We supply grippers to builders of assembly machines, who fit their own fingers and stripper plates. They need a six-jaw pneumatic gripper that picks up an O-ring, spreads it and pushes it off onto a part.

1. Volume: 300 a year, at a works cost of 650 euros or less.
2. Spreading: each jaw moves 7.5 mm radially, 15 mm across, in 0.2 s. The user can set the widest opening by hand, down to 3 mm across, without dismantling.
3. Force at 5.5 bar: at least 62 N per jaw anywhere in its travel, and 150 N at full opening, with the ring 10 mm above the jaws.
4. Pushing off: six plates, one between each pair of fingers, rise together by at least 5.5 mm with 350 N in all at 5.5 bar. They drop back when the air is vented.
5. Air: 2 to 7 bar, three lines at most, M5 fittings on one side.
6. Mounting: three M5 screws on a 44 mm circle, one of them opposite the fittings; two 3 mm dowels on the same circle, square to it.
7. Tooling: each finger takes three M2 screws and two 1.5 mm dowels, alternating in line at 3 mm. Each plate takes two M2.5 screws 8 mm apart, with a 2 mm dowel midway.
8. Size: body up to 70 mm across and 80 mm tall at rest. Open jaws and sensor mounts may reach 47 mm from the axis. Mass up to 650 g.
9. Loads: 1 kg of fingers and work; standing loads of 260 N along the axis either way, 13 N·m tilting at the mounting face and 11 N·m about the axis.
10. Two 6.5 mm barrel sensors must be able to report jaws open and plate position.
11. Indoors, -28 to 80 °C.

The maker is a general precision shop with milling, turning, grinding, sheet cutting, bending, welding and printing. It buys in castings, forgings, mouldings, gears, springs, heat treatment and coatings.

---

**What a stretched ring asks for**

A ring pulls harder the wider it is stretched, so the force matters most at full opening. It also sits 10 mm above the jaws, which tilts them in their guides. I allow a third of the force for friction, an estimate still to be tested. The mechanism must then give 150 × 3/2 = 225 N per jaw at full opening before friction, and 93 N closed.

**Force that grows with the opening**

One central piston moves all six jaws, so they stay in step. The options, at 5.5 bar:

| Drive | Result | Verdict |
|---|---|---|
| Wedge, 34 mm bore, 11 mm stroke | 499/6 × 11.04/7.5 = 122 N throughout | Too weak open. 225 N needs a 20.3 mm stroke, which adds 9.2 mm to a height of 71 mm and just passes the 80 mm allowed |
| Links, 25 mm bore | 45 N of thrust per jaw; even 62 N closed, with 225 N open, needs links 44 mm long | They reach 43 mm sideways, outside the body |
| Links, 34 mm bore, 25 mm long | 71 N closed, 246 N open | Chosen |

The links stand at 40.3° from the axis when closed and 71.3° when open. Each jaw gets a sixth of the thrust times the tangent: 83.2 × 0.849 = 71 N and 83.2 × 2.95 = 246 N.

The price is paid at the closed end. After friction about 47 N is left there, and 62 N is reached only after 2.5 mm of travel. A 39 mm bore would just cure it, 0.55 × 1,195/6 × 0.849 × 2/3 = 62 N, but widens the body to about 68.5 mm. The mass then grows to 0.58 × (68.5/63.5)² = 0.67 kg, past the limit. It also leaves no wall to the M5 mounting holes, 22 - 2.5 - 19.5 = 0 mm, and raising the bore's floor above them adds still more mass. I keep 34 mm and report the shortfall; before release the friction must be measured, as the 39 mm bore has no force to spare, and the buyer must then choose between a heavier gripper with that bore and 47 N at the closed end.

If one jaw jams open at 7 bar, its link carries the whole thrust: 635 / cos 71.3° = 1.98 kN. Its 2 mm hardened pin, in double shear, sees 1,980 / 6.28 = 315 MPa, and 1,980 × 2.5 / 8 / 0.785 = 788 MPa in bending, about half of what hardened 100Cr6 stands. The jaw's bronze bears 1,980 / (2 × 2.6) = 381 MPa under its pin, whose chamfered ends carry nothing, too much for a soft temper, so a hard one must be specified. The 12 mm rod takes 1.88 kN sideways, and the link's line of force crosses its axis 12.3 mm above the bush: 1,880 × 12.3 / 167 = 138 MPa. That suits 42CrMo4, which yields at about 750 MPa when quenched and tempered.

**Keeping the jaws straight**

With 150 N on the ring, the arm from link pin to ring is 10 + 9.5 - 1.8 = 17.7 mm. An open jaw still has about 14 mm in its slot, so tilting alone puts about 190 N on each end of that length. Small ball carriages would lower the friction, but 1,800 of them a year work against the cost aim. I use plain T-slots, bronze on hard-coated aluminium. Stem and slot are matched for 0.02 to 0.06 mm of side play.

**Two cylinders in one column**

The spreading cylinder is a tower on the base, which also centres the body. A gland closes it, carries the rod's bronze bush, and continues upward as the inner wall of the push-off cylinder. The link hub sinks into the gland's cup, which saves height.

**Six plates that rise level**

Six small pistons would each need about a 14 mm bore, and nothing would keep them level under an uneven ring. One ring piston, 46 by 28 mm, lifts a carrier with six posts. It gives 0.55 × 1,046 = 575 N. Nine springs take 105 N at the top and the seals an estimated 37 N, so 433 N is left. At 2 bar, 209 N still beats 142 N. The springs return the plates on one air line, which leaves two lines for the jaws.

**An opening set from the front**

An M5 set screw in the cap stops the rod. Sinking it 10 mm (12.5 turns) cuts the opening from 15 to 2.3 mm. The lock nut has a long sleeve, because an ordinary nut would lose the sunken screw. The sleeve measures 8 mm: with 7.5 mm it would hold only about two full threads at the deepest setting, and now it holds about three, like a thin M5 nut. The cap keeps 6.4 mm of thread below it.

**Air and sensing inside the housing**

The right base port feeds under the spreading piston. The body port feeds over the tower's rim. The left base port crosses the seam through an O-ring and rises on a slant to the ring piston. There are no outside pipes and no cables except the user's sensors. One sensor sits under an open jaw. The other looks for a magnet in a post, since a steel target cannot be sensed through the wall.

**Pieces for 300 a year**

Casting tools would serve few pieces, and the bores and guide faces would still need cutting. Everything but the springs is therefore cut from bar, tube or sheet, with faces that must agree made in one clamping where they can be reached from one side.

| Piece | Material | Process |
|---|---|---|
| Base | aluminium 6061-T6 | turned, milled, anodised |
| Body | aluminium 6061-T6 | bored from tube, milled, anodised |
| Guide cap | aluminium 7075-T6 | turned, slots milled, anodised |
| Jaws | phosphor bronze | milled, pin hole reamed |
| Links | wear steel 450 HB | laser-cut, eyes reamed |
| Piston rod with hub | 42CrMo4 | turned, milled, ground, nickel-plated |
| Spreading and ejector pistons | aluminium 6061-T6 | turned |
| Gland | aluminium 6061-T6 | turned, bush seat masked from the coat |
| Rod bush | phosphor bronze | turned |
| Ejector carrier | aluminium 6061-T6 | turned, milled, anodised |
| Ejector posts | aluminium 7075-T6 | milled, anodised |
| Return springs | spring steel | coiled |
| Lock nut | 11SMnPb30 | turned, hexagon milled, zinc-plated |
| Sensor bracket | aluminium 6061-T6 | milled, anodised |

Screws, dowels, link pins, nitrile O-rings, PTFE guide rings, magnet and label are bought.

**Assembly and service**

1. Build posts, carrier and ring piston, lower them into the body and add the springs.
2. Pin rod, links and jaws together on the cap, in a nest. Each jaw pin clears the cap's rim only when its jaw is open, so it goes in there. The jaw is then drawn out 2 mm to make room for the punch, staked and pushed back, and the link's hub pin goes in last.
3. Lower this head over the posts and fit six M2.5 screws from below.
4. Insert the gland, then the spreading piston and its screw, from below.
5. Close with the base and four M3 screws. Add bracket and label, then set the opening.

Removing the base gives access to the spreading piston's seal.

**Check against the brief**

| Need | Verdict |
|---|---|
| 300 a year, 650 euros | Not costed; plain slots and no casting tools serve it, but the sum must be done before release |
| 7.5 mm per jaw | Met |
| 0.2 s stroke | To be tested |
| Opening set down to 3 mm | Met, 2.3 mm; the nut then holds about three full threads, and its grip there is to be tested |
| 62 N anywhere | Missed over the first 2.5 mm, about 47 N when closed |
| 150 N open | To be tested; 246 × 2/3 = 164 N expected |
| Plates 5.5 mm, 350 N | Met, 6.3 mm and 433 N with the estimated seal drag |
| Plates drop back | To be tested: springs give 60 to 105 N, but seals left standing for weeks may hold harder. Park the plates down |
| 2 to 7 bar, three M5 lines | Ports met; running at 2 bar to be tested |
| Mounting and tooling patterns | Met |
| Size | Met: 63.5 mm body, 71 mm tall, 42.5 mm to the bracket |
| Mass | Met, 0.58 kg |
| 1 kg and standing loads | To be tested. A base screw sees up to 0.7 × 1,286 / 4 = 225 N from the closing air, which reaches out to the seam's seal, 65 N axial and 13,000/(2 × 24.25) = 268 N from tilt about the line through two of the screws, 558 N in all, which is light for M3: class 8.8 has a proof load of 2.9 kN. The 11 N·m puts 11,000 / 28 = 393 N on the seam's one dowel, only 56 MPa in shear. The cap is only 0.8 mm thick where its spring groove passes under the jaw slots; the stress there must be worked out, and the groove made shallower, with springs shorter by as much, if it is too high |
| Two sensors | Mounts met; switching to be tested |
| -28 to 80 °C | To be tested, chiefly the seals when cold |

The other weak spots are the 10 mm rod bush, which a jam at full opening loads hard at its rim, and the springs, whose estimated fatigue margin is only 1.2. The rim's pressure has to be calculated and the springs cycled before the design is released.

design.py (build123d, millimetres) builds the pieces and their assembly, and ends with product, the parts list, where each made piece names the folder of its shop programs. Its other words: bodies: what moves as one, the first standing still; joins: how the copies of a body hold; joints: a tree, each at 0 in the pose drawn; after: joints that move first; holds_by: the pair that keeps a setting, or hand, or load; stops: copies that meet at the end of a range; loops: pins that close a linkage; springs: their two ends; order: each copy with the way it comes from, and how far; show: about six seconds of the product at work; stands: false if it is held, hung or bolted down; mounted: what a wall, door or bench holds; comes_out: pulls right out; yearly: how many are made in a year; spec: the ratings, loads, sizes and flows of such a product; drives: what moves each axis; tools: tool points with their payload; tolerances: datums, sizes and fits that matter, by piece. Part 1 of 2:

FILE: design.py
"""Six-jaw pneumatic O-ring gripper: toggle links spread the jaws, a ring piston lifts six ejector posts."""

import math
from collections import namedtuple

from build123d import *


Tap = namedtuple("Tap", "d pitch depth")
Ream = namedtuple("Ream", "d depth")

# Shop practice. Seals, guide rings, pins and T-slots go together with a PTFE grease, NLGI 1, good from -40 to 120 C.
EDGE = 0.3                      # edge break and lead-in
SEAM_EDGE = 0.2
LEAD_L = 0.6                    # length of the lead-in on the bush
MOUTH = 0.4                     # a hole's chamfer is this much wider than the hole
DRILL_POINT = 140
REAM_STOCK = 0.2
CORD, GROOVE_W, GROOVE_H = 1.5, 2.0, 1.3    # O-ring cord, and the groove of a sliding seal: 13 % squeeze
STATIC_W, STATIC_H = 2.1, 1.15              # the groove of a static seal: 23 % squeeze
SEAL_LEAD = (0.4, 1.1)          # 20 degree lead-in that a seal passes: across, along
PISTON_SEAL, GLAND_SEAL, RING_SEAL, SMALL_SEAL = 31, 26.5, 43, 3    # O-ring bores
SMALL_SEAL_D = 6.8              # the pocket of the small O-rings
BAND_W, BAND_T, BAND_PLAY, BAND_GROOVE_W = 2.5, 1.5, 0.08, 2.6      # each piston rides on a split PTFE guide ring
PISTON_PLAY = 0.4               # on diameter: no piston touches its bore
PILOT_PLAY = 0.08               # on diameter; 0.03 once both faces have their hard coat

# Housing. Heights count from the mounting face, angles from the port flat.
OUTER_D = 63.5
BASE_H, BODY_H, CAP_H = 11.3, 45.5, 12.7
CAP_Z = BASE_H + BODY_H
TOP_Z = CAP_Z + CAP_H
HEADING = -60                   # the way the port flat faces
JAWS = 6
POST_ANGLES = [k * 360 / JAWS for k in range(JAWS)]
JAW_ANGLES = [a + 180 / JAWS for a in POST_ANGLES]
BOLT_R, BOLT_ANGLES, BOLT_L = 28, (45, 105, 225, 285), 12       # M3 screws from the base into the body
BOLT_SEAT_Z, M3_CLEAR, M3_HEAD = 4.5, 3.4, 5.9
BOLT_TAP = Tap(3, 0.5, 6)
ENGAGED = 4.5                                                   # thread that each M2 and M2.5 screw takes
CAP_SCREW_TAP, M25_CLEAR, M25_HEAD = Tap(2.5, 0.45, 5.2), 2.9, 5.3      # the head stays free wherever the shank lies in its hole
CAP_SCREW_R, CAP_SCREW_L, BESIDE_JAW = 26.5, 25, 12             # from deep in the body, one into each sector of the cap
CAP_SCREW_ANGLES = [a - BESIDE_JAW for a in JAW_ANGLES]
CAP_SCREW_Z = CAP_Z + ENGAGED - CAP_SCREW_L
DOWEL_D, DOWEL_L, DOWEL_SLOT = 3, 8, 1                          # a dowel that only clocks stands in a radial slot
BASE_DOWEL, CAP_DOWELS = 165, (45, 225)                         # the cap has a round hole at the first and a slot at the second
DOWEL_PRESS, DOWEL_SLIP = Ream(2.98, DOWEL_L / 2), Ream(3.02, 4.5)
MOUNT_R, MOUNT_ANGLES, MOUNT_TAP = 22, (60, 180, 300), Tap(5, 0.8, 8)   # three M5 on PCD 44
MOUNT_DOWEL_ANGLES = (90, 270)                                  # for 3 mm ISO 2338 dowels
LABEL_W, LABEL_H, LABEL_Z, LABEL_T, LABEL_CORNER = 25, 12.7, 29.4, 0.1, 1.2

# Air: M5 ports, for ISO 16030 fittings with a 4 mm stud and a gasket
FLAT_X, FLAT_TOP_Z = 28.6, 22
BASE_FLAT_X = FLAT_X - 0.1      # never proud of the body, so the upper fitting seats on its own land
PORT_Y, PORT_Z, CLOSE_PORT_Z, PORT_TAP, PORT_MOUTH = 8.9, 7.15, 14.9, Tap(5, 0.8, 4.5), 0.2
AIR_D = 2.5
OPEN_AIR_Z, OPEN_AIR_L = 6.35, 15.5                             # enters the bore below the piston's guide ring
CLOSE_AIR_L, CHANNEL_H, NOTCH_W = 11, 0.8, 8                    # up a flat on the tower, and in through a notch in its rim
FEED_X, FEED_Y, FEED_D, FEED_FOOT_Z = 22.9, -9.8, 2, 7.6        # the ejector's air crosses the seam here
RISER_TOP_R = 21.6                                              # and rises on a slant into its cylinder's floor
FEED_R, FEED_ANGLE = math.hypot(FEED_X, FEED_Y), math.degrees(math.atan2(FEED_Y, FEED_X))
RATED_BAR, MOST_BAR, STROKE_SECONDS = 5.5, 7, 0.2

BORE_D, BORE_FLOOR_Z, BORE_LEAD = 34, 4, (0.55, 1.5)            # at 5.5 bar, 499 N to open and 437 N to close
TOWER_D, TOWER_TOP_Z = 38, 25.8                                 # the tower is the body's pilot
FLANGE_D, FLANGE_H, FLANGE_PLAY = 36.6, 1.5, 0.1                # the gland is shut in between the tower and the body's web
GLAND_D, GLAND_GROOVE_Z, GLAND_LIP_D, ROD_SEAL_Z = 29, 2.8, 12.3, 1
BOSS_D, BOSS_TOP_Z, CUP_D, CUP_LEAD = 28, 45.5, 24, (1.1, 1.3)  # the gland's boss is the ejector's inner wall; the hub sinks into it
WEB_Z = TOWER_TOP_Z + FLANGE_H + FLANGE_PLAY
BUSH_D, BUSH_L, BUSH_PRESS = 16, 10, 0.03                       # its seat in the gland is masked from the hard coat
BUSH_Z = ROD_SEAL_Z + GROOVE_W
ROD_D, ROD_TAP, ROD_SCREW_L = 12, Tap(3, 0.5, 6), 10            # the rod bears the side load of one jammed jaw
ROD_PLAY, ROD_RELIEF = 0.07, (0.2, 2)                           # 0.05 once the rod is plated and the bush pressed in
PISTON_H, PISTON_FOOT_D, PISTON_FOOT_H = 10.2, 14, 2.8
PISTON_BAND_Z, PISTON_GROOVE_Z, PISTON_SOCKET, PISTON_SCREW_SUNK = 3.65, 7.1, 4.5, 0.24
SPANNER_R, SPANNER_HOLE = 10.5, (3, 3.5)                        # two holes hold the piston while its screw is tightened
SUNK_HEAD_D = 6.72                                              # ISO 10642 M3

# Jaws and their T-slots. The stem's width and the wings' thickness fit; the wings' tips run clear.
JAW_L, JAW_W, JAW_H, JAW_Z, JAW_TRAVEL = 19, 6.35, 9.5, 60.5, 7.5
WING_W, WING_T, WING_Z = 12.65, 3.15, 3.85
NOSE_W, NOSE_L, NOSE_BLEND, NOSE_CORNER = 10.6, 6.3, 4.5, 1     # the wings are narrower where they pass the posts
JAW_HOLE_PITCH, JAW_TAP, JAW_DOWEL = 3, Tap(2, 0.4, 3.8), Ream(1.5, 4)
JAW_PIN_X, JAW_PIN_Z = 15.15, 1.8       # clear of the cap when open, so the pin goes in after the jaw
STAKE_R, STAKE_D, LUG_D, LUG_T = 1.35, 0.6, 1.1, 0.17           # two punch marks on each side close the hole over the pin
GUIDE_PLAY = 0.08               # at the wings; 0.055 after the cap's hard coat, which is masked in threads and dowel holes only
STEM_PLAY = 0.06                # 0.035 after the coat; each jaw is matched to its slot for 0.02 to 0.06 of side play
SLOT_END_R, SLOT_FLOOR_Z = 10.2, 59.9
WING_SLOT_W, WING_SLOT_END_R, NOSE_SLOT_W, NOSE_SLOT_END_R = 13, 20, 11, 12     # 1 mm of wall is left to each window
RECESS_D, RECESS_Z = 14.2, 66.1

PIN_D, PIN_L, PIN_LEAD = 2, 6, 0.35                             # hardened dowels, pressed into hub and jaw
PIN_PRESS, PIN_PLAY, PIN_MOUTH = 0.02, 0.03, 0.3                # the link's eyes turn on them
LINK_L, LINK_T, LINK_EYE_R, LINK_W, LINK_BLEND = 25, 2.5, 1.8, 2.2, 2
LINK_OPEN = 71.3                # from the axis, with the jaws open; short of dead centre
FORK_W, FORK_PAST_PIN, FORK_DEPTH = 2.7, 1.45, 1.95             # end and floor of a fork stop an eye within 0.15 of its pin's line
LINK_WAY_W, LINK_WAY_START_R, LINK_WAY_TOP_Z = 3.2, 8.3, 60.2   # through the cap's floor and the carrier
LINK_WAY_END_R, LINK_STEP_Z, LINK_REST_R = 25.5, 58.2, 28.9     # the step's edge holds a link 0.2 under its jaw's hole
HUB_D, HUB_H, HUB_PIN_R, HUB_ABOVE_PIN = 23, 5.8, 9.3, 2
ARM_W, ARM_BLEND, HUB_POCKET_D = PIN_L, 1.75, 9.6               # each pin goes in past the tip of the next arm

# Opening stop: a set screw in the cap, which the rod comes up against. Clockwise shortens the opening, from 15 mm across to 2.3.
STUD, STUD_L, STUD_TOP_Z, STUD_TURNS = Tap(5, 0.8, 6.4), 20, 71, 12.5
NUT_AF, NUT_H, NUT_ANGLE, NUT_BEVEL = 9.5, 3.2, 15, (0.85, 0.5)
SLEEVE_D, SLEEVE_L, SLEEVE_ROOM_D = 7.2, 8, 7.5               # the nut's sleeve keeps hold of the screw as it sinks
STUD_BOSS_D, STUD_BOSS_H = 9, 5.4                               # the cap's thread lies below the sleeve
STUD_TIP_Z = STUD_TOP_Z - STUD_L
SLEEVE_ROOM_Z = RECESS_Z - SLEEVE_L - EDGE

PIN_Z = JAW_Z + JAW_PIN_Z
LINK_REACH = LINK_L * math.sin(math.radians(LINK_OPEN))
LINK_RISE = LINK_L * math.cos(math.radians(LINK_OPEN))
LINK_CLOSED = math.degrees(math.asin((LINK_REACH - JAW_TRAVEL) / LINK_L))
SPREAD_STROKE = round(LINK_L * math.cos(math.radians(LINK_CLOSED)) - LINK_RISE, 2)
PIN_R = HUB_PIN_R + LINK_REACH
HUB_PIN_Z = PIN_Z - LINK_RISE
HUB_TOP_Z = HUB_PIN_Z + HUB_ABOVE_PIN
HUB_POCKET_H = HUB_TOP_Z - STUD_TIP_Z
PISTON_Z = BORE_FLOOR_Z + SPREAD_STROKE
ROD_Z = PISTON_Z + PISTON_H - PISTON_SOCKET
ROD_L = HUB_TOP_Z - ROD_Z

# Ejector: a ring piston above the web. At 5.5 bar 575 N, less 105 N of springs and 37 N of seal drag, leaves 433 N at the end of the stroke.
EJECT_STROKE = 6.3
POST_R, POST_W, POST_PITCH, POST_PROUD, POST_EDGE = 22.3, 4.75, 8, 0.1, 0.2
POST_TAP, POST_DOWEL = Tap(2.5, 0.45, 5.6), Ream(2, 4)
POST_L, POST_SCREW_R, POST_PLAY, POST_SEAT_PLAY = 20, 19.5, 0.25, 0.08  # the seats locate the posts, the windows leave room
POST_Z = TOP_Z + POST_PROUD - POST_L
POST_WAY_W, POST_WAY_H = 6, 7.7                                 # in the body's wall
RING_BORE_D, RING_Z, CAVITY_D, CAVITY_Z = 46, 31.7, 46.8, 43.5
CAVITY_EDGE = 1                 # the links pass 0.3 over this chamfer
RING_H, RING_FOOT_D, RING_FOOT_H, RING_LIP_H = 8, 33, 0.6, 1    # the foot lets the air round, the lip centres the carrier
RING_OUTER_GROOVE_Z, RING_INNER_GROOVE_Z, RING_BAND_Z = 1.5, 1, 3.85
CARRIER_D, CARRIER_BORE_D, CARRIER_NOTCH_H = RING_BORE_D - PISTON_PLAY, 32, 7.8
CARRIER_Z = RING_Z + RING_H
CARRIER_H = CAP_Z - EJECT_STROKE - CARRIER_Z
SMALL_TAP, SMALL_SCREW_L, M2_CLEAR, M2_HEAD = Tap(2, 0.4, 5.2), 10, 2.4, 4.4     # M2 post and carrier screws, in DIN 974 counterbores
SMALL_GRIP = SMALL_SCREW_L - ENGAGED
SPRING_R, BESIDE_LINK = 19.6, 14        # twelve places beside the links: nine take springs, three the carrier's screws
SPRING_ANGLES = [a + BESIDE_LINK for a in JAW_ANGLES] + [a - BESIDE_LINK for a in JAW_ANGLES[::2]]
CARRIER_SCREW_ANGLES = [a - BESIDE_LINK for a in JAW_ANGLES[1::2]]
# The springs give 60 to 105 N in all against the seals' 37 N. Their wire works between 402 and 704 MPa: a safety of 1.2 for millions of strokes.
SPRING_D, SPRING_WIRE, SPRING_COILS, SPRING_FREE = 4.9, 0.6, 21, 31.5   # 0.79 N/mm, and 2.4 short of solid at full stroke
SPRING_POCKET_D, SPRING_POCKET_H, SPRING_LEAD = 5.1, 3.7, 0.2   # through the carrier, and this far into the piston
SPRING_SEAT_W, SPRING_SEAT_H = 5.6, 2.3                         # a ring groove in the cap's underside seats their upper ends
SPRING_Z, SPRING_TOP_Z = CARRIER_Z - SPRING_POCKET_H, CAP_Z + SPRING_SEAT_H
SPRING_FITTED = SPRING_TOP_Z - SPRING_Z
MAGNET_D, MAGNET_L, MAGNET_HOLE = 3, 6, (3.1, 6.2)              # in the foot of one post: 4 mT at the ejector's magnetic sensor
MAGNET_R = POST_R + POST_PITCH / 2

# Sensor bracket, for two 6.5 mm barrel sensors: one under an open jaw, one in line with a post
BRACKET_ANGLE, BRACKET_R, BRACKET_Z, BRACKET_H, BRACKET_END = 285, 42.5, 40.2, 15.6, 4.7
SENSOR_R, SENSOR_D, SENSOR_ANGLE = 36.2, 6.55, 90 / JAWS
BRACKET_SCREW_Z, BRACKET_SEAT_R, BRACKET_TAP = 11.6, 39.2, Tap(3, 0.5, 5.4)
CLAMP_TAP, CLAMP_L = Tap(3, 0.5, 4.5), 3
MAGNET_ANGLE = BRACKET_ANGLE + SENSOR_ANGLE

R = OUTER_D / 2


def groove(r, z, depth, width=GROOVE_W):
    """The corners of a groove in a turned face of radius r, going up."""
    return [(r, z), (r + depth, z), (r + depth, z + width), (r, z + width)]


def section(points):
    """Half the section of a turned shape, from (radius, height) corners."""
    with BuildSketch(Plane.XZ) as half:
        with BuildLine():
            Polyline(*points, close=True)
        make_face()
    return half.sketch


def point_length(d):
    return d / 2 / math.tan(math.radians(DRILL_POINT / 2))


def core_d(tap):
    return round((tap.d - tap.pitch) * 20) / 20


def core_depth(tap):
    return tap.depth + 2 * tap.pitch


def pilot_d(ream):
    return round(ream.d - REAM_STOCK, 1)


def pilot_depth(ream):
    return ream.depth + 0.7


def hole(*steps, mouth=MOUTH, point=True):
    """The room that a hole takes, from z = 0 down: steps of (diameter, depth)."""
    points, top = [(0, 0), ((steps[0][0] + mouth) / 2, 0)] if mouth else [(0, 0)], mouth / 2
    for d, depth in steps:
        points += [(d / 2, -top), (d / 2, -depth)]
        top = depth
    with BuildPart() as room:
        revolve(section(points + [(0, -top - point * point_length(steps[-1][0]))]), Axis.Z)
    return room.part


def tapped(tap, mouth=MOUTH, point=True):
    return hole((tap.d, tap.depth), (core_d(tap), core_depth(tap)), mouth=mouth, point=point)


def reamed(ream, mouth=MOUTH):
    return hole(ream, (pilot_d(ream), pilot_depth(ream)), mouth=mouth)


def around(r, angles, z=0.0, below=False):
    """Places on a circle; below: for what goes in from underneath."""
    return [Rot(0, 0, a) * Pos(r, 0, z) * Rot(180 * below, 0, 0) for a in angles]


def radial(r, angle, z, y=0.0):
    """A place whose z points away from the axis."""
    return Rot(0, 0, angle) * Pos(r, y, z) * Rot(0, 90, 0)


def spokes(z, inner, outer, width, angles):
    """Round-ended slots along radii, between the centres inner and outer."""
    with BuildSketch(Plane.XY.offset(z)) as slots:
        with Locations(*around((inner + outer) / 2, angles)):
            SlotCenterToCenter(outer - inner, width)
    return slots.sketch


def post_outlines(z, width):
    return spokes(z, POST_R - POST_PITCH / 2, POST_R + POST_PITCH / 2, width, POST_ANGLES)


def hexagon(z, across, depth):
    """A hexagon prism, from z down."""
    with BuildPart() as prism:
        with BuildSketch(Plane.XY.offset(z)):
            RegularPolygon(across / 2, 6, major_radius=False)
        extrude(amount=-depth)
    return prism.part


def flat_side(x, bottom, top):
    """All that lies beyond x on the side of the ports."""
    with BuildPart() as cut:
        with Locations((x, 0, bottom)):
            Box(R, OUTER_D, top - bottom, align=(Align.MIN, Align.CENTER, Align.MIN))
    return cut.part


def dowel_slot(angle):
    return spokes(0, BOLT_R - DOWEL_SLOT / 2, BOLT_R + DOWEL_SLOT / 2, DOWEL_SLIP.d, [angle])


def slot_mouth(inner, outer, width, size):
    """The chamfer round a slot along x that is cut from z = 0 down."""
    with BuildPart() as mouth:
        extrude(spokes(0, inner, outer, width + 2 * size, [0]), -2 * size)
        chamfer(mouth.edges().group_by(Axis.Z)[0], 1.9 * size)
    return mouth.part


# Turned outlines, from the bottom up
TOWER_R = (TOWER_D - PILOT_PLAY) / 2
BASE_OUTSIDE = [(R - EDGE, 0), (R, EDGE), (R, BASE_H - SEAM_EDGE), (R - SEAM_EDGE, BASE_H), (TOWER_R, BASE_H),
                (TOWER_R, TOWER_TOP_Z - SEAL_LEAD[1]), (TOWER_R - SEAL_LEAD[0], TOWER_TOP_Z)]
BASE_INSIDE = [(0, BORE_FLOOR_Z), (BORE_D / 2, BORE_FLOOR_Z), (BORE_D / 2, TOWER_TOP_Z - BORE_LEAD[1]), (BORE_D / 2 + BORE_LEAD[0], TOWER_TOP_Z)]
CHANNEL_X, CHANNEL_Z = TOWER_D / 2 - CHANNEL_H, CLOSE_PORT_Z - AIR_D / 2

WEB_FOOT, WEB_TOP, CAVITY_FOOT = WEB_Z - BASE_H, RING_Z - BASE_H, CAVITY_Z - BASE_H
BODY_OUTSIDE = [(R - SEAM_EDGE, 0), (R, SEAM_EDGE), (R, BODY_H - SEAM_EDGE), (R - SEAM_EDGE, BODY_H)]
BODY_BELOW = [(TOWER_D / 2 + STATIC_W, 0), (TOWER_D / 2 + STATIC_W, STATIC_H), (TOWER_D / 2, STATIC_H), (TOWER_D / 2, WEB_FOOT),
              (GLAND_D / 2 + SEAL_LEAD[0], WEB_FOOT), (GLAND_D / 2, WEB_FOOT + SEAL_LEAD[1])]
BODY_ABOVE = [(GLAND_D / 2, WEB_TOP), (RING_BORE_D / 2, WEB_TOP), (RING_BORE_D / 2, CAVITY_FOOT - SEAL_LEAD[1]), (CAVITY_D / 2, CAVITY_FOOT),
              (CAVITY_D / 2, BODY_H - CAVITY_EDGE), (CAVITY_D / 2 + CAVITY_EDGE, BODY_H)]
RISER_SLANT = math.degrees(math.atan2(FEED_R - RISER_TOP_R, WEB_TOP - STATIC_H))
RISER_L = math.hypot(FEED_R - RISER_TOP_R, WEB_TOP - STATIC_H) + 1
RISER = Rot(0, 0, FEED_ANGLE) * Pos(FEED_R, 0, STATIC_H) * Rot(0, 180 - RISER_SLANT, 0) * Pos(0, 0, 0.5)

CAP_OUTSIDE = [(STUD_BOSS_D / 2 - LEAD_L, -STUD_BOSS_H), (STUD_BOSS_D / 2, LEAD_L - STUD_BOSS_H), (STUD_BOSS_D / 2, 0),
               (R - SEAM_EDGE, 0), (R, SEAM_EDGE), (R, CAP_H - EDGE), (R - EDGE, CAP_H)]
CAP_INSIDE = [((STUD.d + MOUTH) / 2, -STUD_BOSS_H), (STUD.d / 2, MOUTH / 2 - STUD_BOSS_H), (STUD.d / 2, SLEEVE_ROOM_Z - CAP_Z), (SLEEVE_ROOM_D / 2, SLEEVE_ROOM_Z - CAP_Z),
              (SLEEVE_ROOM_D / 2, RECESS_Z - CAP_Z), (RECESS_D / 2, RECESS_Z - CAP_Z), (RECESS_D / 2, CAP_H)]

ROD_R = (ROD_D - ROD_PLAY) / 2
GLAND_R, SEAT_TOP, CUP_FLOOR, GLAND_TOP = (GLAND_D - PILOT_PLAY) / 2, RING_Z - TOWER_TOP_Z - FLANGE_PLAY, BUSH_Z + BUSH_L, BOSS_TOP_Z - TOWER_TOP_Z
GLAND_OUTSIDE = [(FLANGE_D / 2 - SEAM_EDGE, 0), (FLANGE_D / 2, SEAM_EDGE), (FLANGE_D / 2, FLANGE_H), (GLAND_R, FLANGE_H), (GLAND_R, SEAT_TOP - EDGE),
                 (BOSS_D / 2, SEAT_TOP), (BOSS_D / 2, GLAND_TOP - SEAL_LEAD[1]), (BOSS_D / 2 - SEAL_LEAD[0], GLAND_TOP)]
GLAND_INSIDE = [(GLAND_LIP_D / 2, 0), (GLAND_LIP_D / 2, ROD_SEAL_Z), (ROD_R + GROOVE_H, ROD_SEAL_Z), (ROD_R + GROOVE_H, BUSH_Z), (BUSH_D / 2, BUSH_Z),
                (BUSH_D / 2, CUP_FLOOR - EDGE), (BUSH_D / 2 + EDGE, CUP_FLOOR), (CUP_D / 2, CUP_FLOOR), (CUP_D / 2, GLAND_TOP - CUP_LEAD[1]), (CUP_D / 2 + CUP_LEAD[0], GLAND_TOP)]
GLAND_GROOVE = groove(GLAND_R, GLAND_GROOVE_Z, PILOT_PLAY / 2 - STATIC_H, STATIC_W)

PISTON_R, SOCKET_Z = (BORE_D - PISTON_PLAY) / 2, PISTON_H - PISTON_SOCKET
PISTON_OUTSIDE = [(PISTON_FOOT_D / 2 - EDGE, 0), (PISTON_FOOT_D / 2, EDGE), (PISTON_FOOT_D / 2, PISTON_FOOT_H), (PISTON_R - EDGE, PISTON_FOOT_H),
                  (PISTON_R, PISTON_FOOT_H + EDGE), (PISTON_R, PISTON_H - EDGE), (PISTON_R - EDGE, PISTON_H)]
PISTON_SINK_R = SUNK_HEAD_D / 2 + PISTON_SCREW_SUNK
PISTON_INSIDE = [(PISTON_SINK_R, 0), (M3_CLEAR / 2, PISTON_SINK_R - M3_CLEAR / 2), (M3_CLEAR / 2, SOCKET_Z - STATIC_H), (SMALL_SEAL_D / 2, SOCKET_Z - STATIC_H),
                 (SMALL_SEAL_D / 2, SOCKET_Z), (ROD_D / 2, SOCKET_Z), (ROD_D / 2, PISTON_H - EDGE), (ROD_D / 2 + EDGE, PISTON_H)]
BAND_DEPTH = BAND_T + (BAND_PLAY - PISTON_PLAY) / 2
PISTON_GROOVE = groove(PISTON_R, PISTON_GROOVE_Z, PISTON_PLAY / 2 - GROOVE_H)
PISTON_BAND_GROOVE = groove(PISTON_R, PISTON_BAND_Z, -BAND_DEPTH, BAND_GROOVE_W)

SHANK_L = ROD_L - HUB_H
ROD_OUTSIDE = [(ROD_R - SEAL_LEAD[0], 0), (ROD_R, SEAL_LEAD[1]), (ROD_R, SHANK_L), (HUB_D / 2 - EDGE, SHANK_L), (HUB_D / 2, SHANK_L + EDGE),
               (HUB_D / 2, ROD_L - SEAM_EDGE), (HUB_D / 2 - SEAM_EDGE, ROD_L)]
ROD_GROOVE = groove(ROD_R, SHANK_L - ROD_RELIEF[1], -ROD_RELIEF[0], ROD_RELIEF[1])
HUB_FORK_H, JAW_FORK_H = HUB_ABOVE_PIN + FORK_DEPTH, JAW_PIN_Z + FORK_DEPTH
HUB_FORK = (HUB_PIN_R - FORK_PAST_PIN, HUB_D / 2 + FORK_W, FORK_W)
HUB_PINS = [Rot(0, 0, a) * Pos(HUB_PIN_R, ARM_W / 2, ROD_L - HUB_ABOVE_PIN) * Rot(-90, 0, 0) for a in POST_ANGLES]
JAW_CHEEKS = [Pos(JAW_PIN_X, side * JAW_W / 2, JAW_PIN_Z) * Rot(-90 * side, 0, 0) for side in (1, -1)]
PIN_SEAT = Ream(PIN_D - PIN_PRESS, PIN_L + 1)

BUSH_R, BUSH_BORE_R = (BUSH_D + BUSH_PRESS) / 2, ROD_D / 2
BUSH_OUTSIDE = [(BUSH_R - EDGE, 0), (BUSH_R, LEAD_L), (BUSH_R, BUSH_L - LEAD_L), (BUSH_R - EDGE, BUSH_L)]
BUSH_INSIDE = [(BUSH_BORE_R + EDGE, 0), (BUSH_BORE_R, EDGE), (BUSH_BORE_R, BUSH_L - EDGE), (BUSH_BORE_R + EDGE, BUSH_L)]

NUT_R = NUT_AF / 2 / math.cos(math.pi / 6) + 0.02
NUT_OUTSIDE = [(SLEEVE_D / 2 - EDGE, -SLEEVE_L), (SLEEVE_D / 2, EDGE - SLEEVE_L), (SLEEVE_D / 2, 0), (NUT_R - NUT_BEVEL[0], 0), (NUT_R, NUT_BEVEL[1]),
               (NUT_R, NUT_H - NUT_BEVEL[1]), (NUT_R - NUT_BEVEL[0], NUT_H)]
NUT_INSIDE = [((STUD.d + MOUTH) / 2, -SLEEVE_L), (STUD.d / 2, MOUTH / 2 - SLEEVE_L), (STUD.d / 2, NUT_H - MOUTH / 2), ((STUD.d + MOUTH) / 2, NUT_H)]

RING_R, RING_INNER_R, RING_LIP_R = (RING_BORE_D - PISTON_PLAY) / 2, (BOSS_D + PISTON_PLAY) / 2, (CARRIER_BORE_D - PILOT_PLAY) / 2
RING_TOP = RING_H + RING_LIP_H
RING_OUTSIDE = [(RING_FOOT_D / 2 - EDGE, 0), (RING_FOOT_D / 2, EDGE), (RING_FOOT_D / 2, RING_FOOT_H), (RING_R - EDGE, RING_FOOT_H), (RING_R, RING_FOOT_H + EDGE),
                (RING_R, RING_H - SEAM_EDGE), (RING_R - SEAM_EDGE, RING_H), (RING_LIP_R, RING_H), (RING_LIP_R, RING_TOP - EDGE), (RING_LIP_R - EDGE, RING_TOP)]
RING_INSIDE = [(RING_INNER_R + EDGE, 0), (RING_INNER_R, EDGE), (RING_INNER_R, RING_TOP - LEAD_L), (RING_INNER_R + LEAD_L, RING_TOP)]
RING_OUTER_GROOVE = groove(RING_R, RING_OUTER_GROOVE_Z, PISTON_PLAY / 2 - GROOVE_H)
RING_INNER_GROOVE = groove(RING_INNER_R, RING_INNER_GROOVE_Z, GROOVE_H - PISTON_PLAY / 2)
RING_BAND_GROOVE = groove(RING_INNER_R, RING_BAND_Z, BAND_DEPTH, BAND_GROOVE_W)

CARRIER_OUTSIDE = [(CARRIER_D / 2 - SEAM_EDGE, 0), (CARRIER_D / 2, SEAM_EDGE), (CARRIER_D / 2, CARRIER_H - SEAM_EDGE), (CARRIER_D / 2 - SEAM_EDGE, CARRIER_H)]
CARRIER_INSIDE = [(CARRIER_BORE_D / 2 + EDGE, 0), (CARRIER_BORE_D / 2, EDGE), (CARRIER_BORE_D / 2, CARRIER_H)]
POST_SEAT_Z = POST_Z - CARRIER_Z


def make_base():
    """Mounting plate and spreading cylinder in one. The right port opens the jaws; the left one feeds the ejector."""
    with BuildPart() as base:
        revolve(section([(0, 0)] + BASE_OUTSIDE + BASE_INSIDE[::-1]), Axis.Z)
        add(flat_side(BASE_FLAT_X, 0, BASE_H), mode=Mode.SUBTRACT)
        add(flat_side(CHANNEL_X, CHANNEL_Z, TOWER_TOP_Z), mode=Mode.SUBTRACT)
        extrude(spokes(TOWER_TOP_Z, 0, R, NOTCH_W, [0]), -CHANNEL_H, mode=Mode.SUBTRACT)
        with Locations(*[radial(BASE_FLAT_X, 0, PORT_Z, y) for y in (-PORT_Y, PORT_Y)]):
            add(tapped(PORT_TAP, PORT_MOUTH, point=False), mode=Mode.SUBTRACT)
        with Locations(radial(BASE_FLAT_X, 0, OPEN_AIR_Z, PORT_Y)):
            add(hole((AIR_D, OPEN_AIR_L), mouth=0), mode=Mode.SUBTRACT)
        with Locations((FEED_X, FEED_Y, BASE_H)):
            add(hole((FEED_D, BASE_H - FEED_FOOT_Z), mouth=0), mode=Mode.SUBTRACT)
        with Locations(*around(BOLT_R, BOLT_ANGLES, below=True)):
            add(hole((M3_HEAD, BOLT_SEAT_Z), (M3_CLEAR, BASE_H), mouth=0), mode=Mode.SUBTRACT)
        with Locations(*around(MOUNT_R, MOUNT_ANGLES, below=True)):
            add(tapped(MOUNT_TAP), mode=Mode.SUBTRACT)
        with Locations(*around(MOUNT_R, MOUNT_DOWEL_ANGLES, below=True)):
            add(reamed(DOWEL_SLIP), mode=Mode.SUBTRACT)
        with Locations(*around(BOLT_R, [BASE_DOWEL], BASE_H)):
            add(reamed(DOWEL_PRESS), mode=Mode.SUBTRACT)
    return base.part


def make_body():
    """A web parts the tower's pilot bore from the ejector's cylinder. The port closes the jaws."""
    with BuildPart() as body:
        revolve(section(BODY_OUTSIDE + (BODY_BELOW + BODY_ABOVE)[::-1]), Axis.Z)
        add(flat_side(FLAT_X, 0, FLAT_TOP_Z - BASE_H), mode=Mode.SUBTRACT)
        with Locations(radial(FLAT_X, 0, CLOSE_PORT_Z - BASE_H)):
            add(tapped(PORT_TAP, PORT_MOUTH), mode=Mode.SUBTRACT)
            add(hole((AIR_D, CLOSE_AIR_L), mouth=0), mode=Mode.SUBTRACT)
        with Locations(*around(FEED_R, [FEED_ANGLE], below=True)):
            add(hole((SMALL_SEAL_D, STATIC_H), mouth=0, point=False), mode=Mode.SUBTRACT)
        with Locations(RISER):
            add(hole((AIR_D, RISER_L), mouth=0), mode=Mode.SUBTRACT)
        extrude(post_outlines(BODY_H, POST_WAY_W), -POST_WAY_H, mode=Mode.SUBTRACT)
        with Locations(*around(CAP_SCREW_R, CAP_SCREW_ANGLES, below=True)):
            add(hole((M25_HEAD, CAP_SCREW_Z - BASE_H), (M25_CLEAR, BODY_H), mouth=0), mode=Mode.SUBTRACT)
        with Locations(*around(BOLT_R, BOLT_ANGLES, below=True)):
            add(tapped(BOLT_TAP), mode=Mode.SUBTRACT)
        with Locations(*around(BOLT_R, CAP_DOWELS, BODY_H)):
            add(reamed(DOWEL_PRESS), mode=Mode.SUBTRACT)
        extrude(dowel_slot(BASE_DOWEL), DOWEL_SLIP.depth, mode=Mode.SUBTRACT)
        with Locations(radial(R, BRACKET_ANGLE, BRACKET_Z + BRACKET_SCREW_Z - BASE_H)):
            add(tapped(BRACKET_TAP, mouth=0), mode=Mode.SUBTRACT)
    return body.part


def make_guide_cap():
    with BuildPart() as cap:
        revolve(section(CAP_OUTSIDE + CAP_INSIDE[::-1]), Axis.Z)
        revolve(section(groove(SPRING_R - SPRING_SEAT_W / 2, 0, SPRING_SEAT_W, SPRING_SEAT_H)), Axis.Z, mode=Mode.SUBTRACT)
        extrude(post_outlines(0, POST_W + POST_PLAY), CAP_H, mode=Mode.SUBTRACT)
        with Locations(*around(0, POST_ANGLES, below=True)):
            add(slot_mouth(POST_R - POST_PITCH / 2, POST_R + POST_PITCH / 2, POST_W + POST_PLAY, EDGE), mode=Mode.SUBTRACT)
        extrude(spokes(SLOT_FLOOR_Z - CAP_Z, SLOT_END_R, R + WING_W, JAW_W + STEM_PLAY, JAW_ANGLES), CAP_H, mode=Mode.SUBTRACT)
        for end, width in ((NOSE_SLOT_END_R, NOSE_SLOT_W), (WING_SLOT_END_R, WING_SLOT_W)):
            extrude(spokes(JAW_Z + WING_Z - GUIDE_PLAY / 2 - CAP_Z, end, R + WING_W, width, JAW_ANGLES), WING_T + GUIDE_PLAY, mode=Mode.SUBTRACT)
        for end, floor in ((LINK_WAY_END_R, CAP_Z), (LINK_REST_R, LINK_STEP_Z)):
            extrude(spokes(floor - CAP_Z, LINK_WAY_START_R, end, LINK_WAY_W, JAW_ANGLES), LINK_WAY_TOP_Z - floor, mode=Mode.SUBTRACT)
        with Locations(*around(CAP_SCREW_R, CAP_SCREW_ANGLES, below=True)):
            add(tapped(CAP_SCREW_TAP), mode=Mode.SUBTRACT)
        with Locations(*around(BOLT_R, CAP_DOWELS[:1], below=True)):
            add(reamed(DOWEL_SLIP), mode=Mode.SUBTRACT)
        extrude(dowel_slot(CAP_DOWELS[1]), DOWEL_SLIP.depth, mode=Mode.SUBTRACT)
    return cap.part


def stem_outline():
    """The corners of the inner end lead into the slot."""
    with BuildSketch() as outline:
        Rectangle(JAW_L, JAW_W, align=(Align.MIN, Align.CENTER))
        chamfer(outline.vertices().group_by(Axis.X)[0], EDGE)
    return outline.sketch


def wing_outline():
    nose, half = NOSE_W / 2, WING_W / 2
    shoulder = NOSE_L + math.sqrt(NOSE_BLEND**2 - (NOSE_BLEND - half + nose)**2)
    with BuildSketch() as outline:
        with BuildLine():
            Polyline((0, 0), (0, nose - NOSE_CORNER), (NOSE_CORNER, nose), (NOSE_L, nose))
            RadiusArc((NOSE_L, nose), (shoulder, half), -NOSE_BLEND)
            Polyline((shoulder, half), (JAW_L, half), (JAW_L, 0))
            mirror(about=Plane.XZ)
        make_face()
    return outline.sketch


def make_jaw(staked=True):
    """x runs outward from the inner end. The top takes a finger: three M2 and two 1.5 mm dowels."""
    with BuildPart() as jaw:
        extrude(stem_outline(), JAW_H)
        chamfer(jaw.edges().group_by(Axis.Z)[-1], SEAM_EDGE)
        extrude(Pos(0, 0, WING_Z) * wing_outline(), WING_T, dir=(0, 0, 1))
        extrude(spokes(0, -FORK_W, JAW_PIN_X + FORK_PAST_PIN, FORK_W, [0]), JAW_FORK_H, mode=Mode.SUBTRACT)
        with BuildSketch():
            RegularPolygon(FORK_W / 2 + LEAD_L, 4)
        extrude(amount=JAW_FORK_H, mode=Mode.SUBTRACT)
        with Locations((JAW_L / 2, 0, JAW_H)):
            with GridLocations(2 * JAW_HOLE_PITCH, 0, 3, 1):
                add(tapped(JAW_TAP), mode=Mode.SUBTRACT)
            with GridLocations(2 * JAW_HOLE_PITCH, 0, 2, 1):
                add(hole(JAW_DOWEL), mode=Mode.SUBTRACT)
        with Locations(JAW_CHEEKS[0]):
            add(hole(PIN_SEAT, mouth=PIN_MOUTH), mode=Mode.SUBTRACT)
        if staked:
            with Locations(*JAW_CHEEKS), GridLocations(2 * STAKE_R, 0, 2, 1):
                Cylinder(LUG_D / 2, LUG_T, align=(Align.CENTER, Align.CENTER, Align.MAX))
                Cone(0, STAKE_D / 2, STAKE_D / 2, align=(Align.CENTER, Align.CENTER, Align.MAX), mode=Mode.SUBTRACT)
    return jaw.part


def link_outline():
    """Two eyes and a waist that passes over the cap's rim."""
    with BuildSketch() as outline:
        with Locations((0, 0), (LINK_L, 0)):
            Circle(LINK_EYE_R)
        Rectangle(LINK_L, LINK_W, align=(Align.MIN, Align.CENTER))
        fillet([v for v in outline.vertices() if abs(abs(v.Y) - LINK_W / 2) < 1e-6], LINK_BLEND)
    return outline.sketch


def make_link():
    eye = PIN_D + PIN_PLAY
    with BuildPart() as link:
        extrude(link_outline(), LINK_T)
        with Locations((0, 0), (LINK_L, 0)), Locations(Pos(0, 0, LINK_T), Rot(180, 0, 0)):
            add(hole((eye, LINK_T / 2), mouth=PIN_MOUTH, point=False), mode=Mode.SUBTRACT)
    return link.part


def arms_outline(length):
    with BuildSketch() as outline:
        with PolarLocations(0, JAWS):
            Rectangle(length, ARM_W, align=(Align.MIN, Align.CENTER))
        fillet([v for v in outline.vertices() if math.hypot(v.X, v.Y) < HUB_PIN_R], ARM_BLEND)
    return outline.sketch


def make_piston_rod():
    """Rod and six-armed hub in one; the stroke screw meets the floor of the pocket."""
    with BuildPart() as rod:
        revolve(section([(0, 0)] + ROD_OUTSIDE + [(0, ROD_L)]), Axis.Z)
        revolve(section(ROD_GROOVE), Axis.Z, mode=Mode.SUBTRACT)
        extrude(arms_outline(HUB_D), ROD_L, mode=Mode.INTERSECT)
        with Locations(Rot(180, 0, 0)):
            add(tapped(ROD_TAP), mode=Mode.SUBTRACT)
        with Locations((0, 0, ROD_L)):
            add(hole((HUB_POCKET_D, HUB_POCKET_H), point=False), mode=Mode.SUBTRACT)
        extrude(spokes(ROD_L, *HUB_FORK, POST_ANGLES), -HUB_FORK_H, mode=Mode.SUBTRACT)
        with Locations(*around(0, POST_ANGLES, ROD_L)):
            add(slot_mouth(*HUB_FORK, EDGE), mode=Mode.SUBTRACT)
        with Locations(*HUB_PINS):
            add(hole(PIN_SEAT, mouth=0), mode=Mode.SUBTRACT)
    return rod.part


def make_lock_nut():
    """z = 0 is the face that bears on the floor of the recess."""
    with BuildPart() as nut:
        revolve(section(NUT_OUTSIDE + NUT_INSIDE[::-1]), Axis.Z)
        add(hexagon(NUT_H, NUT_AF, NUT_H + SLEEVE_L), mode=Mode.INTERSECT)
    return nut.part


def make_spreading_piston():
    """Its foot is the closed stop, and keeps the guide ring above the opening port."""
    with BuildPart() as piston:
        revolve(section(PISTON_OUTSIDE + PISTON_INSIDE[::-1]), Axis.Z)
        for corners in (PISTON_GROOVE, PISTON_BAND_GROOVE):
            revolve(section(corners), Axis.Z, mode=Mode.SUBTRACT)
        with Locations(*around(SPANNER_R, (0, 180), PISTON_FOOT_H, below=True)):
            add(hole(SPANNER_HOLE, mouth=0), mode=Mode.SUBTRACT)
    return piston.part


def make_gland():
    with BuildPart() as gland:
        revolve(section(GLAND_OUTSIDE + GLAND_INSIDE[::-1]), Axis.Z)
        revolve(section(GLAND_GROOVE), Axis.Z, mode=Mode.SUBTRACT)
    return gland.part


def make_rod_bush():
    with BuildPart() as bush:
        revolve(section(BUSH_OUTSIDE + BUSH_INSIDE[::-1]), Axis.Z)
    return bush.part


def make_ejector_piston():
    with BuildPart() as ring:
        revolve(section(RING_OUTSIDE + RING_INSIDE[::-1]), Axis.Z)
        for corners in (RING_OUTER_GROOVE, RING_INNER_GROOVE, RING_BAND_GROOVE):
            revolve(section(corners), Axis.Z, mode=Mode.SUBTRACT)
        with Locations(*around(SPRING_R, CARRIER_SCREW_ANGLES, RING_H)):
            add(tapped(SMALL_TAP), mode=Mode.SUBTRACT)
        with Locations(*around(SPRING_R, SPRING_ANGLES, RING_H)):
            add(hole((SPRING_POCKET_D, SPRING_POCKET_H), mouth=2 * SPRING_LEAD, point=False), mode=Mode.SUBTRACT)
    return ring.part


def make_ejector_carrier():
    """Carries the posts and guides the springs; its top meets the cap at the end of the stroke."""
    with BuildPart() as carrier:
        revolve(section(CARRIER_OUTSIDE + CARRIER_INSIDE[::-1]), Axis.Z)
        extrude(spokes(CARRIER_H, HUB_PIN_R, R, LINK_WAY_W, JAW_ANGLES), -CARRIER_NOTCH_H, mode=Mode.SUBTRACT)
        extrude(post_outlines(POST_SEAT_Z, POST_W + POST_SEAT_PLAY), CARRIER_H, mode=Mode.SUBTRACT)
        with Locations(*around(POST_SCREW_R, POST_ANGLES, below=True)):
            CounterBoreHole(M2_CLEAR / 2, M2_HEAD / 2, POST_SEAT_Z - SMALL_GRIP)
        with Locations(*around(SPRING_R, CARRIER_SCREW_ANGLES, CARRIER_H)):
            CounterBoreHole(M2_CLEAR / 2, M2_HEAD / 2, CARRIER_H - SMALL_GRIP)
        with Locations(*around(SPRING_R, SPRING_ANGLES, CARRIER_H)):
            CounterSinkHole(SPRING_POCKET_D / 2, SPRING_POCKET_D / 2 + SPRING_LEAD, counter_sink_angle=90)
    return carrier.part


def make_ejector_post():
    """The top takes a stripper plate: two M2.5 and a 2 mm dowel. Every post has the magnet's pocket, so all six are alike."""
    with BuildPart() as post:
        with BuildSketch():
            SlotCenterToCenter(POST_PITCH, POST_W)
        extrude(amount=POST_L)
        chamfer(post.edges().group_by(Axis.Z)[-1], POST_EDGE)
        chamfer(post.edges().group_by(Axis.Z)[0], EDGE)
        with Locations((0, 0, POST_L)):
            add(reamed(POST_DOWEL, mouth=MOUTH / 2), mode=Mode.SUBTRACT)
            with GridLocations(POST_PITCH, 0, 2, 1):
                add(tapped(POST_TAP), mode=Mode.SUBTRACT)
        with Locations(*around(POST_SCREW_R - POST_R, [0], below=True)):
            add(tapped(SMALL_TAP), mode=Mode.SUBTRACT)
        with Locations(*around(MAGNET_R - POST_R, [0], below=True)):
            add(hole(MAGNET_HOLE, mouth=0, point=False), mode=Mode.SUBTRACT)
    return post.part


def make_return_spring():
    with BuildPart() as spring:
        with BuildSketch():
            Circle(SPRING_D / 2)
            Circle(SPRING_D / 2 - SPRING_WIRE, mode=Mode.SUBTRACT)
        extrude(amount=SPRING_FITTED)
    return spring.part


def bracket_outline():
    """A sector about the body's axis; each end is parallel to the radius through its sensor bore."""
    with BuildSketch() as outline:
        Circle(BRACKET_R)
        Circle(R, mode=Mode.SUBTRACT)
        for side in (1, -1):
            split(bisect_by=Plane.XZ.rotated((0, 0, side * SENSOR_ANGLE)).offset(-side * BRACKET_END), keep=Keep.TOP if side > 0 else Keep.BOTTOM)
    return outline.sketch


def make_sensor_bracket():
    with BuildPart() as bracket:
        extrude(bracket_outline(), BRACKET_H)
        chamfer(bracket.edges().filter_by(Plane.XY), SEAM_EDGE)
        with Locations(*around(SENSOR_R, (SENSOR_ANGLE, -SENSOR_ANGLE), BRACKET_H)):
            CounterSinkHole(SENSOR_D / 2, (SENSOR_D + MOUTH) / 2, counter_sink_angle=90)
        with Locations(radial(BRACKET_R, 0, BRACKET_SCREW_Z)):
            CounterBoreHole(M3_CLEAR / 2, M3_HEAD / 2, BRACKET_R - BRACKET_SEAT_R)
        with Locations(*[radial(BRACKET_R, a, BRACKET_H / 2) for a in (SENSOR_ANGLE, -SENSOR_ANGLE)]):
            Hole(CLAMP_TAP.d / 2, CLAMP_TAP.depth)
    return bracket.part


# Bought parts

def shank(d, length):
    return [(0, -length), (0.38 * d, -length), (d / 2, 0.12 * d - length)]


def make_cap_screw(d, length, head, key):
    with BuildPart() as screw:
        revolve(section(shank(d, length) + [(d / 2, 0), (head / 2, 0), (head / 2, 0.9 * d), (head / 2 - 0.08 * d, d), (0, d)]), Axis.Z)
        add(hexagon(d, key, 0.55 * d), mode=Mode.SUBTRACT)
    return screw.part


def make_sunk_screw(d, length, head, key):
    with BuildPart() as screw:
        revolve(section(shank(d, length) + [(d / 2, (d - head) / 2), (head / 2, 0), (0, 0)]), Axis.Z)
        add(hexagon(0, key, 0.44 * d), mode=Mode.SUBTRACT)
    return screw.part


def make_set_screw(d, length, key):
    with BuildPart() as screw:
        revolve(section(shank(d, length) + [(d / 2, -0.08 * d), (0.42 * d, 0), (0, 0)]), Axis.Z)
        add(hexagon(0, key, 0.39 * min(length, 2 * d)), mode=Mode.SUBTRACT)
    return screw.part


def make_pin(d, length, lead):
    with BuildPart() as pin:
        Cylinder(d / 2, length, align=(Align.CENTER, Align.CENTER, Align.MIN))
        chamfer(pin.edges().filter_by(GeomType.CIRCLE), lead)
    return pin.part


def make_o_ring(bore):
    with BuildPart() as ring:
        Torus((bore + CORD) / 2, CORD / 2)
    return ring.part


def make_guide_ring(bore):
    """A strip with a 1 mm gap between its ends."""
    with BuildPart() as ring:
        with BuildSketch():
            Circle(bore / 2 + BAND_T)
            Circle(bore / 2, mode=Mode.SUBTRACT)
            Rectangle(bore, 1, align=(Align.MIN, Align.CENTER), mode=Mode.SUBTRACT)
        extrude(amount=BAND_W / 2, both=True)
    return ring.part


def make_label():
    with BuildPart() as label:
        with BuildSketch(Plane.YZ):
            RectangleRounded(LABEL_W, LABEL_H, LABEL_CORNER)
        extrude(amount=OUTER_D)
        revolve(section(groove(R, -LABEL_H, LABEL_T, 2 * LABEL_H)), Axis.Z, mode=Mode.INTERSECT)
    return label.part


if __name__ == "__main__":
    frame = Rot(0, 0, HEADING)

    def level(z):
        return frame * Pos(0, 0, z)

    def across(r, z, angle):
        """The place of a link pin, square to a jaw's radius."""
        return frame * Rot(0, 0, angle) * Pos(r, PIN_L / 2, z) * Rot(90, 0, 0)

    on_bracket, on_hub = level(BRACKET_Z) * Rot(0, 0, BRACKET_ANGLE), Rot(0, 0, JAW_ANGLES[0])
    jaw, link, post, spring = make_jaw(), make_link(), make_ejector_post(), make_return_spring()
    pin, dowel, small_seal = make_pin(PIN_D, PIN_L, PIN_LEAD), make_pin(DOWEL_D, DOWEL_L, EDGE), make_o_ring(SMALL_SEAL)
    housing_screw, cap_screw, small_screw = make_cap_screw(3, BOLT_L, 5.5, 2.5), make_cap_screw(2.5, CAP_SCREW_L, 4.5, 2), make_cap_screw(2, SMALL_SCREW_L, 3.8, 1.5)
    clamp_screw = make_set_screw(CLAMP_TAP.d, CLAMP_L, 1.5)
    assembly = Compound(children=[
        level(0) * make_base(),  # Base-1
        level(BASE_H) * make_body(),  # Body-1
        level(CAP_Z) * make_guide_cap(),  # Guide cap-1
        *[frame * p * housing_screw for p in around(BOLT_R, BOLT_ANGLES, BOLT_SEAT_Z, below=True)],  # Housing screw
        *[frame * p * cap_screw for p in around(CAP_SCREW_R, CAP_SCREW_ANGLES, CAP_SCREW_Z, below=True)],  # Cap screw
        *[frame * p * dowel for angles, z in (([BASE_DOWEL], BASE_H), (CAP_DOWELS, CAP_Z)) for p in around(BOLT_R, angles, z - DOWEL_L / 2)],  # Housing dowel
        level(BASE_H + STATIC_H / 2) * make_o_ring(TOWER_D),  # Tower seal-1
        frame * Pos(FEED_X, FEED_Y, BASE_H + STATIC_H / 2) * small_seal,  # Small seal-1

        level(TOWER_TOP_Z) * make_gland(),  # Gland-1
        level(TOWER_TOP_Z + BUSH_Z) * make_rod_bush(),  # Rod bush-1
        level(TOWER_TOP_Z + GLAND_GROOVE_Z + STATIC_W / 2) * make_o_ring(GLAND_SEAL),  # Gland seal-1
        level(TOWER_TOP_Z + ROD_SEAL_Z + GROOVE_W / 2) * make_o_ring(ROD_D),  # Rod seal-1
        level(PISTON_Z) * make_spreading_piston(),  # Spreading piston-1
        level(PISTON_Z + PISTON_GROOVE_Z + GROOVE_W / 2) * make_o_ring(PISTON_SEAL),  # Piston seal-1
        level(PISTON_Z + PISTON_BAND_Z + BAND_GROOVE_W / 2) * make_guide_ring(2 * (PISTON_R - BAND_DEPTH)),  # Piston guide ring-1
        level(ROD_Z - STATIC_H / 2) * small_seal,  # Small seal-2
        level(ROD_Z) * on_hub * make_piston_rod(),  # Piston rod-1
        level(PISTON_Z + PISTON_SCREW_SUNK) * Rot(180, 0, 0) * make_sunk_screw(3, ROD_SCREW_L, SUNK_HEAD_D, 2),  # Rod screw, thread lock-1
        *[frame * p * Rot(0, LINK_OPEN - 90, 0) * Pos(0, LINK_T / 2, 0) * Rot(90, 0, 0) * link for p in around(HUB_PIN_R, JAW_ANGLES, HUB_PIN_Z)],  # Link
        *[across(HUB_PIN_R, HUB_PIN_Z, a) * pin for a in JAW_ANGLES],  # Link pin
        *[across(PIN_R, PIN_Z, a) * pin for a in JAW_ANGLES],  # Link pin
        *[frame * p * jaw for p in around(PIN_R - JAW_PIN_X, JAW_ANGLES, JAW_Z)],  # Jaw
        level(RING_Z) * make_ejector_piston(),  # Ejector piston-1
        level(RING_Z + RING_OUTER_GROOVE_Z + GROOVE_W / 2) * make_o_ring(RING_SEAL),  # Ejector seal-1
        level(RING_Z + RING_INNER_GROOVE_Z + GROOVE_W / 2) * make_o_ring(BOSS_D),  # Boss seal-1
        level(RING_Z + RING_BAND_Z + BAND_GROOVE_W / 2) * make_guide_ring(BOSS_D + BAND_PLAY),  # Ejector guide ring-1
        level(CARRIER_Z) * make_ejector_carrier(),  # Ejector carrier-1
        *[frame * p * post for p in around(POST_R, POST_ANGLES, POST_Z)],  # Ejector post
        *[frame * p * small_screw for p in around(POST_SCREW_R, POST_ANGLES, POST_Z - SMALL_GRIP, below=True)],  # Carrier screw, thread lock
        *[frame * p * small_screw for p in around(SPRING_R, CARRIER_SCREW_ANGLES, CARRIER_Z + SMALL_GRIP)],  # Carrier screw, thread lock
        *[frame * p * spring for p in around(SPRING_R, SPRING_ANGLES, SPRING_Z)],  # Return spring
        frame * Rot(0, 0, MAGNET_ANGLE) * Pos(MAGNET_R, 0, POST_Z + MAGNET_HOLE[1] - MAGNET_L) * make_pin(MAGNET_D, MAGNET_L, SEAM_EDGE),  # Sensor magnet-1
        level(STUD_TOP_Z) * make_set_screw(STUD.d, STUD_L, 2.5),  # Stroke screw-1
        level(RECESS_Z) * Rot(0, 0, NUT_ANGLE) * make_lock_nut(),  # Lock nut-1
        on_bracket * make_sensor_bracket(),  # Sensor bracket-1
        on_bracket * radial(BRACKET_SEAT_R, 0, BRACKET_SCREW_Z) * housing_screw,  # Bracket screw-1
        *[on_bracket * radial(BRACKET_R - 0.1, a, BRACKET_H / 2) * clamp_screw for a in (SENSOR_ANGLE, -SENSOR_ANGLE)],  # Sensor clamp screw
        level(LABEL_Z) * make_label(),  # Label-1
    ])


def spot(r, angle, z, y=0.0):
    """A point of the product, by its radius and its angle from the port flat."""
    a = math.radians(angle + HEADING)
    return [round(r * math.cos(a) - y * math.sin(a), 4), round(r * math.sin(a) + y * math.cos(a), 4), round(z, 4)]


def copies(name, first, last):
    return [f"{name}-{n}" for n in range(first, last + 1)]


def made(name, material, finish, **more):
    return {name: {"folder": name.split(",")[0].lower().replace(" ", "_"), "material": material, "finish": finish, **more}}


def thread(tap, start, end):
    return {"male": False, "d": tap.d, "pitch": tap.pitch, "from": [0, 0, start], "to": [0, 0, end]}


def o_ring(bore):
    return {"bought": f"ORING {bore:g}x{CORD:g}", "material": "rubber NBR"}


def guide_ring(d):
    return {"bought": f"split PTFE guide ring for {d:g}, {BAND_W} x {BAND_T}", "material": "PTFE", "finish": "#6b5a45 plastic", "grams": 0.8, "flexible": True}


def drawing(datums, *features):
    return {"general": "ISO 2768-fH", "datums": datums, "features": list(features)}


def fit(r, z, size, **more):
    """A turned face, by its radius and a height on it."""
    return {"at": [-r, 0, z], "size": size, **more}


def root(corners, size):
    """The floor of a groove."""
    (r, low), (_, high) = corners[1:3]
    return fit(r, (low + high) / 2, size)


def origin_of(place):
    return [round(c, 4) for c in place.position]


def plane(x, y, z, place, angle=0):
    return {"at": origin_of(Rot(0, 0, angle) * Pos(x, y, z)), "place": place}


def dowel_holes(r, angles, z, position):
    return [{"at": origin_of(p), "d": DOWEL_D, "size": "H7", "position": position} for p in around(r, angles, z)]


UP, DOWN = [0, 0, 1], [0, 0, -1]
BLACK = "black anodised"
EACH_JAW = list(enumerate(JAW_ANGLES, 1))
SPREAD_N = round(RATED_BAR / 10 * math.pi / 4 * BORE_D**2)
PEAK_N = round(SPREAD_N * MOST_BAR / RATED_BAR)
RING_AREA = math.pi / 4 * (RING_BORE_D**2 - BOSS_D**2)
EJECT_N = 355
SPRINGS = len(SPRING_ANGLES)
GUIDE_PLACE, FACE_PLACE = 0.012, 0.03
SCREWS, ROD_SCREW = "Carrier screw, thread lock", "Rod screw, thread lock"

# Supply: air at 2 to 7 bar from valves outside. Right base port: open. Body port: close. Left base port: eject.
# There is no board or cable; the user's two sensors go into the bracket.
product = {
    "name": "Six-jaw pneumatic O-ring gripper",
    "yearly": 300,
    "pieces": {
        **made("Base", "aluminium 6061-T6", BLACK),
        **made("Body", "aluminium 6061-T6", BLACK),
        **made("Guide cap", "aluminium 7075-T6", BLACK),
        **made("Jaw", "phosphor bronze", "#dab468 bronze", set=True),
        **made("Link", "wear steel 450 HB", "blackened steel"),
        **made("Piston rod", "alloy steel 42CrMo4", "nickel"),
        **made("Lock nut", "free-cutting steel 11SMnPb30", "zinc steel", threads=[thread(STUD, NUT_H, -SLEEVE_L)]),
        **made("Spreading piston", "aluminium 6061-T6", "aluminium"),
        **made("Gland", "aluminium 6061-T6", "aluminium"),
        **made("Rod bush", "phosphor bronze", "bronze"),
        **made("Ejector piston", "aluminium 6061-T6", "aluminium"),
        **made("Ejector carrier", "aluminium 6061-T6", BLACK),
        **made("Ejector post", "aluminium 7075-T6", BLACK),
        **made("Return spring", "spring steel", "steel"),
        **made("Sensor bracket", "aluminium 6061-T6", BLACK),
        "Housing screw": {"bought": f"ISO4762 M3x{BOLT_L}", "finish": "blackened steel"},
        "Bracket screw": {"bought": f"ISO4762 M3x{BOLT_L}", "finish": "blackened steel"},
        "Cap screw": {"bought": f"ISO4762 M2.5x{CAP_SCREW_L}", "finish": "blackened steel"},
        SCREWS: {"bought": f"ISO4762 M2x{SMALL_SCREW_L}", "finish": "blackened steel"},
        ROD_SCREW: {"bought": f"ISO10642 M3x{ROD_SCREW_L}", "finish": "blackened steel"},
        "Sensor clamp screw": {"bought": f"ISO4026 M3x{CLAMP_L}", "finish": "blackened steel"},
        "Stroke screw": {"bought": f"ISO4026 M{STUD.d}x{STUD_L}", "finish": "blackened steel"},
        "Link pin": {"bought": f"hardened dowel pin ISO 8734 {PIN_D} m6 x {PIN_L}", "material": "bearing steel 100Cr6", "finish": "steel", "grams": 0.15},
        "Housing dowel": {"bought": f"ISO2338 {DOWEL_D}x{DOWEL_L}"},
        "Piston seal": o_ring(PISTON_SEAL),
        "Rod seal": o_ring(ROD_D),
        "Small seal": o_ring(SMALL_SEAL),
        "Gland seal": o_ring(GLAND_SEAL),
        "Tower seal": o_ring(TOWER_D),
        "Ejector seal": o_ring(RING_SEAL),
        "Boss seal": o_ring(BOSS_D),
        "Piston guide ring": guide_ring(BORE_D),
        "Ejector guide ring": guide_ring(BOSS_D),
        "Sensor magnet": {"bought": f"MAGNET {MAGNET_D}x{MAGNET_L}"},
        "Label": {"bought": f"self-adhesive polyester label {LABEL_W} x {LABEL_H}", "material": "PET", "finish": "#2b2927 plastic", "grams": 0.05},
    },
    "bodies": {
        "frame": ["Base-1"],
        "piston": ["Spreading piston-1", "Piston seal-1", "Piston guide ring-1", "Small seal-2", "Piston rod-1", f"{ROD_SCREW}-1", *copies("Link pin", 1, JAWS)],
        **{f"link {n}": [f"Link-{n}"] for n, _ in EACH_JAW},
        **{f"jaw {n}": [f"Jaw-{n}", f"Link pin-{JAWS + n}"] for n, _ in EACH_JAW},
        "stroke screw": ["Stroke screw-1"],
        "lock nut": ["Lock nut-1"],
        "ejector": ["Ejector piston-1", "Ejector seal-1", "Boss seal-1", "Ejector guide ring-1", "Ejector carrier-1", "Sensor magnet-1",
                    *copies("Ejector post", 1, JAWS), *copies(SCREWS, 1, 9)],
    },
    "joins": [
        ["Rod bush-1", "Gland-1", "press"],
        ["Housing dowel-1", "Base-1", "press"],
        *[[dowel, "Body-1", "press"] for dowel in copies("Housing dowel", 2, 3)],
        *[[f"Link pin-{n}", "Piston rod-1", "press"] for n, _ in EACH_JAW],
        *[[f"Link pin-{JAWS + n}", f"Jaw-{n}", "press"] for n, _ in EACH_JAW],
        ["Sensor magnet-1", f"Ejector post-{POST_ANGLES.index(MAGNET_ANGLE) + 1}", "glue"],
        ["Label-1", "Body-1", "glue"],
    ],
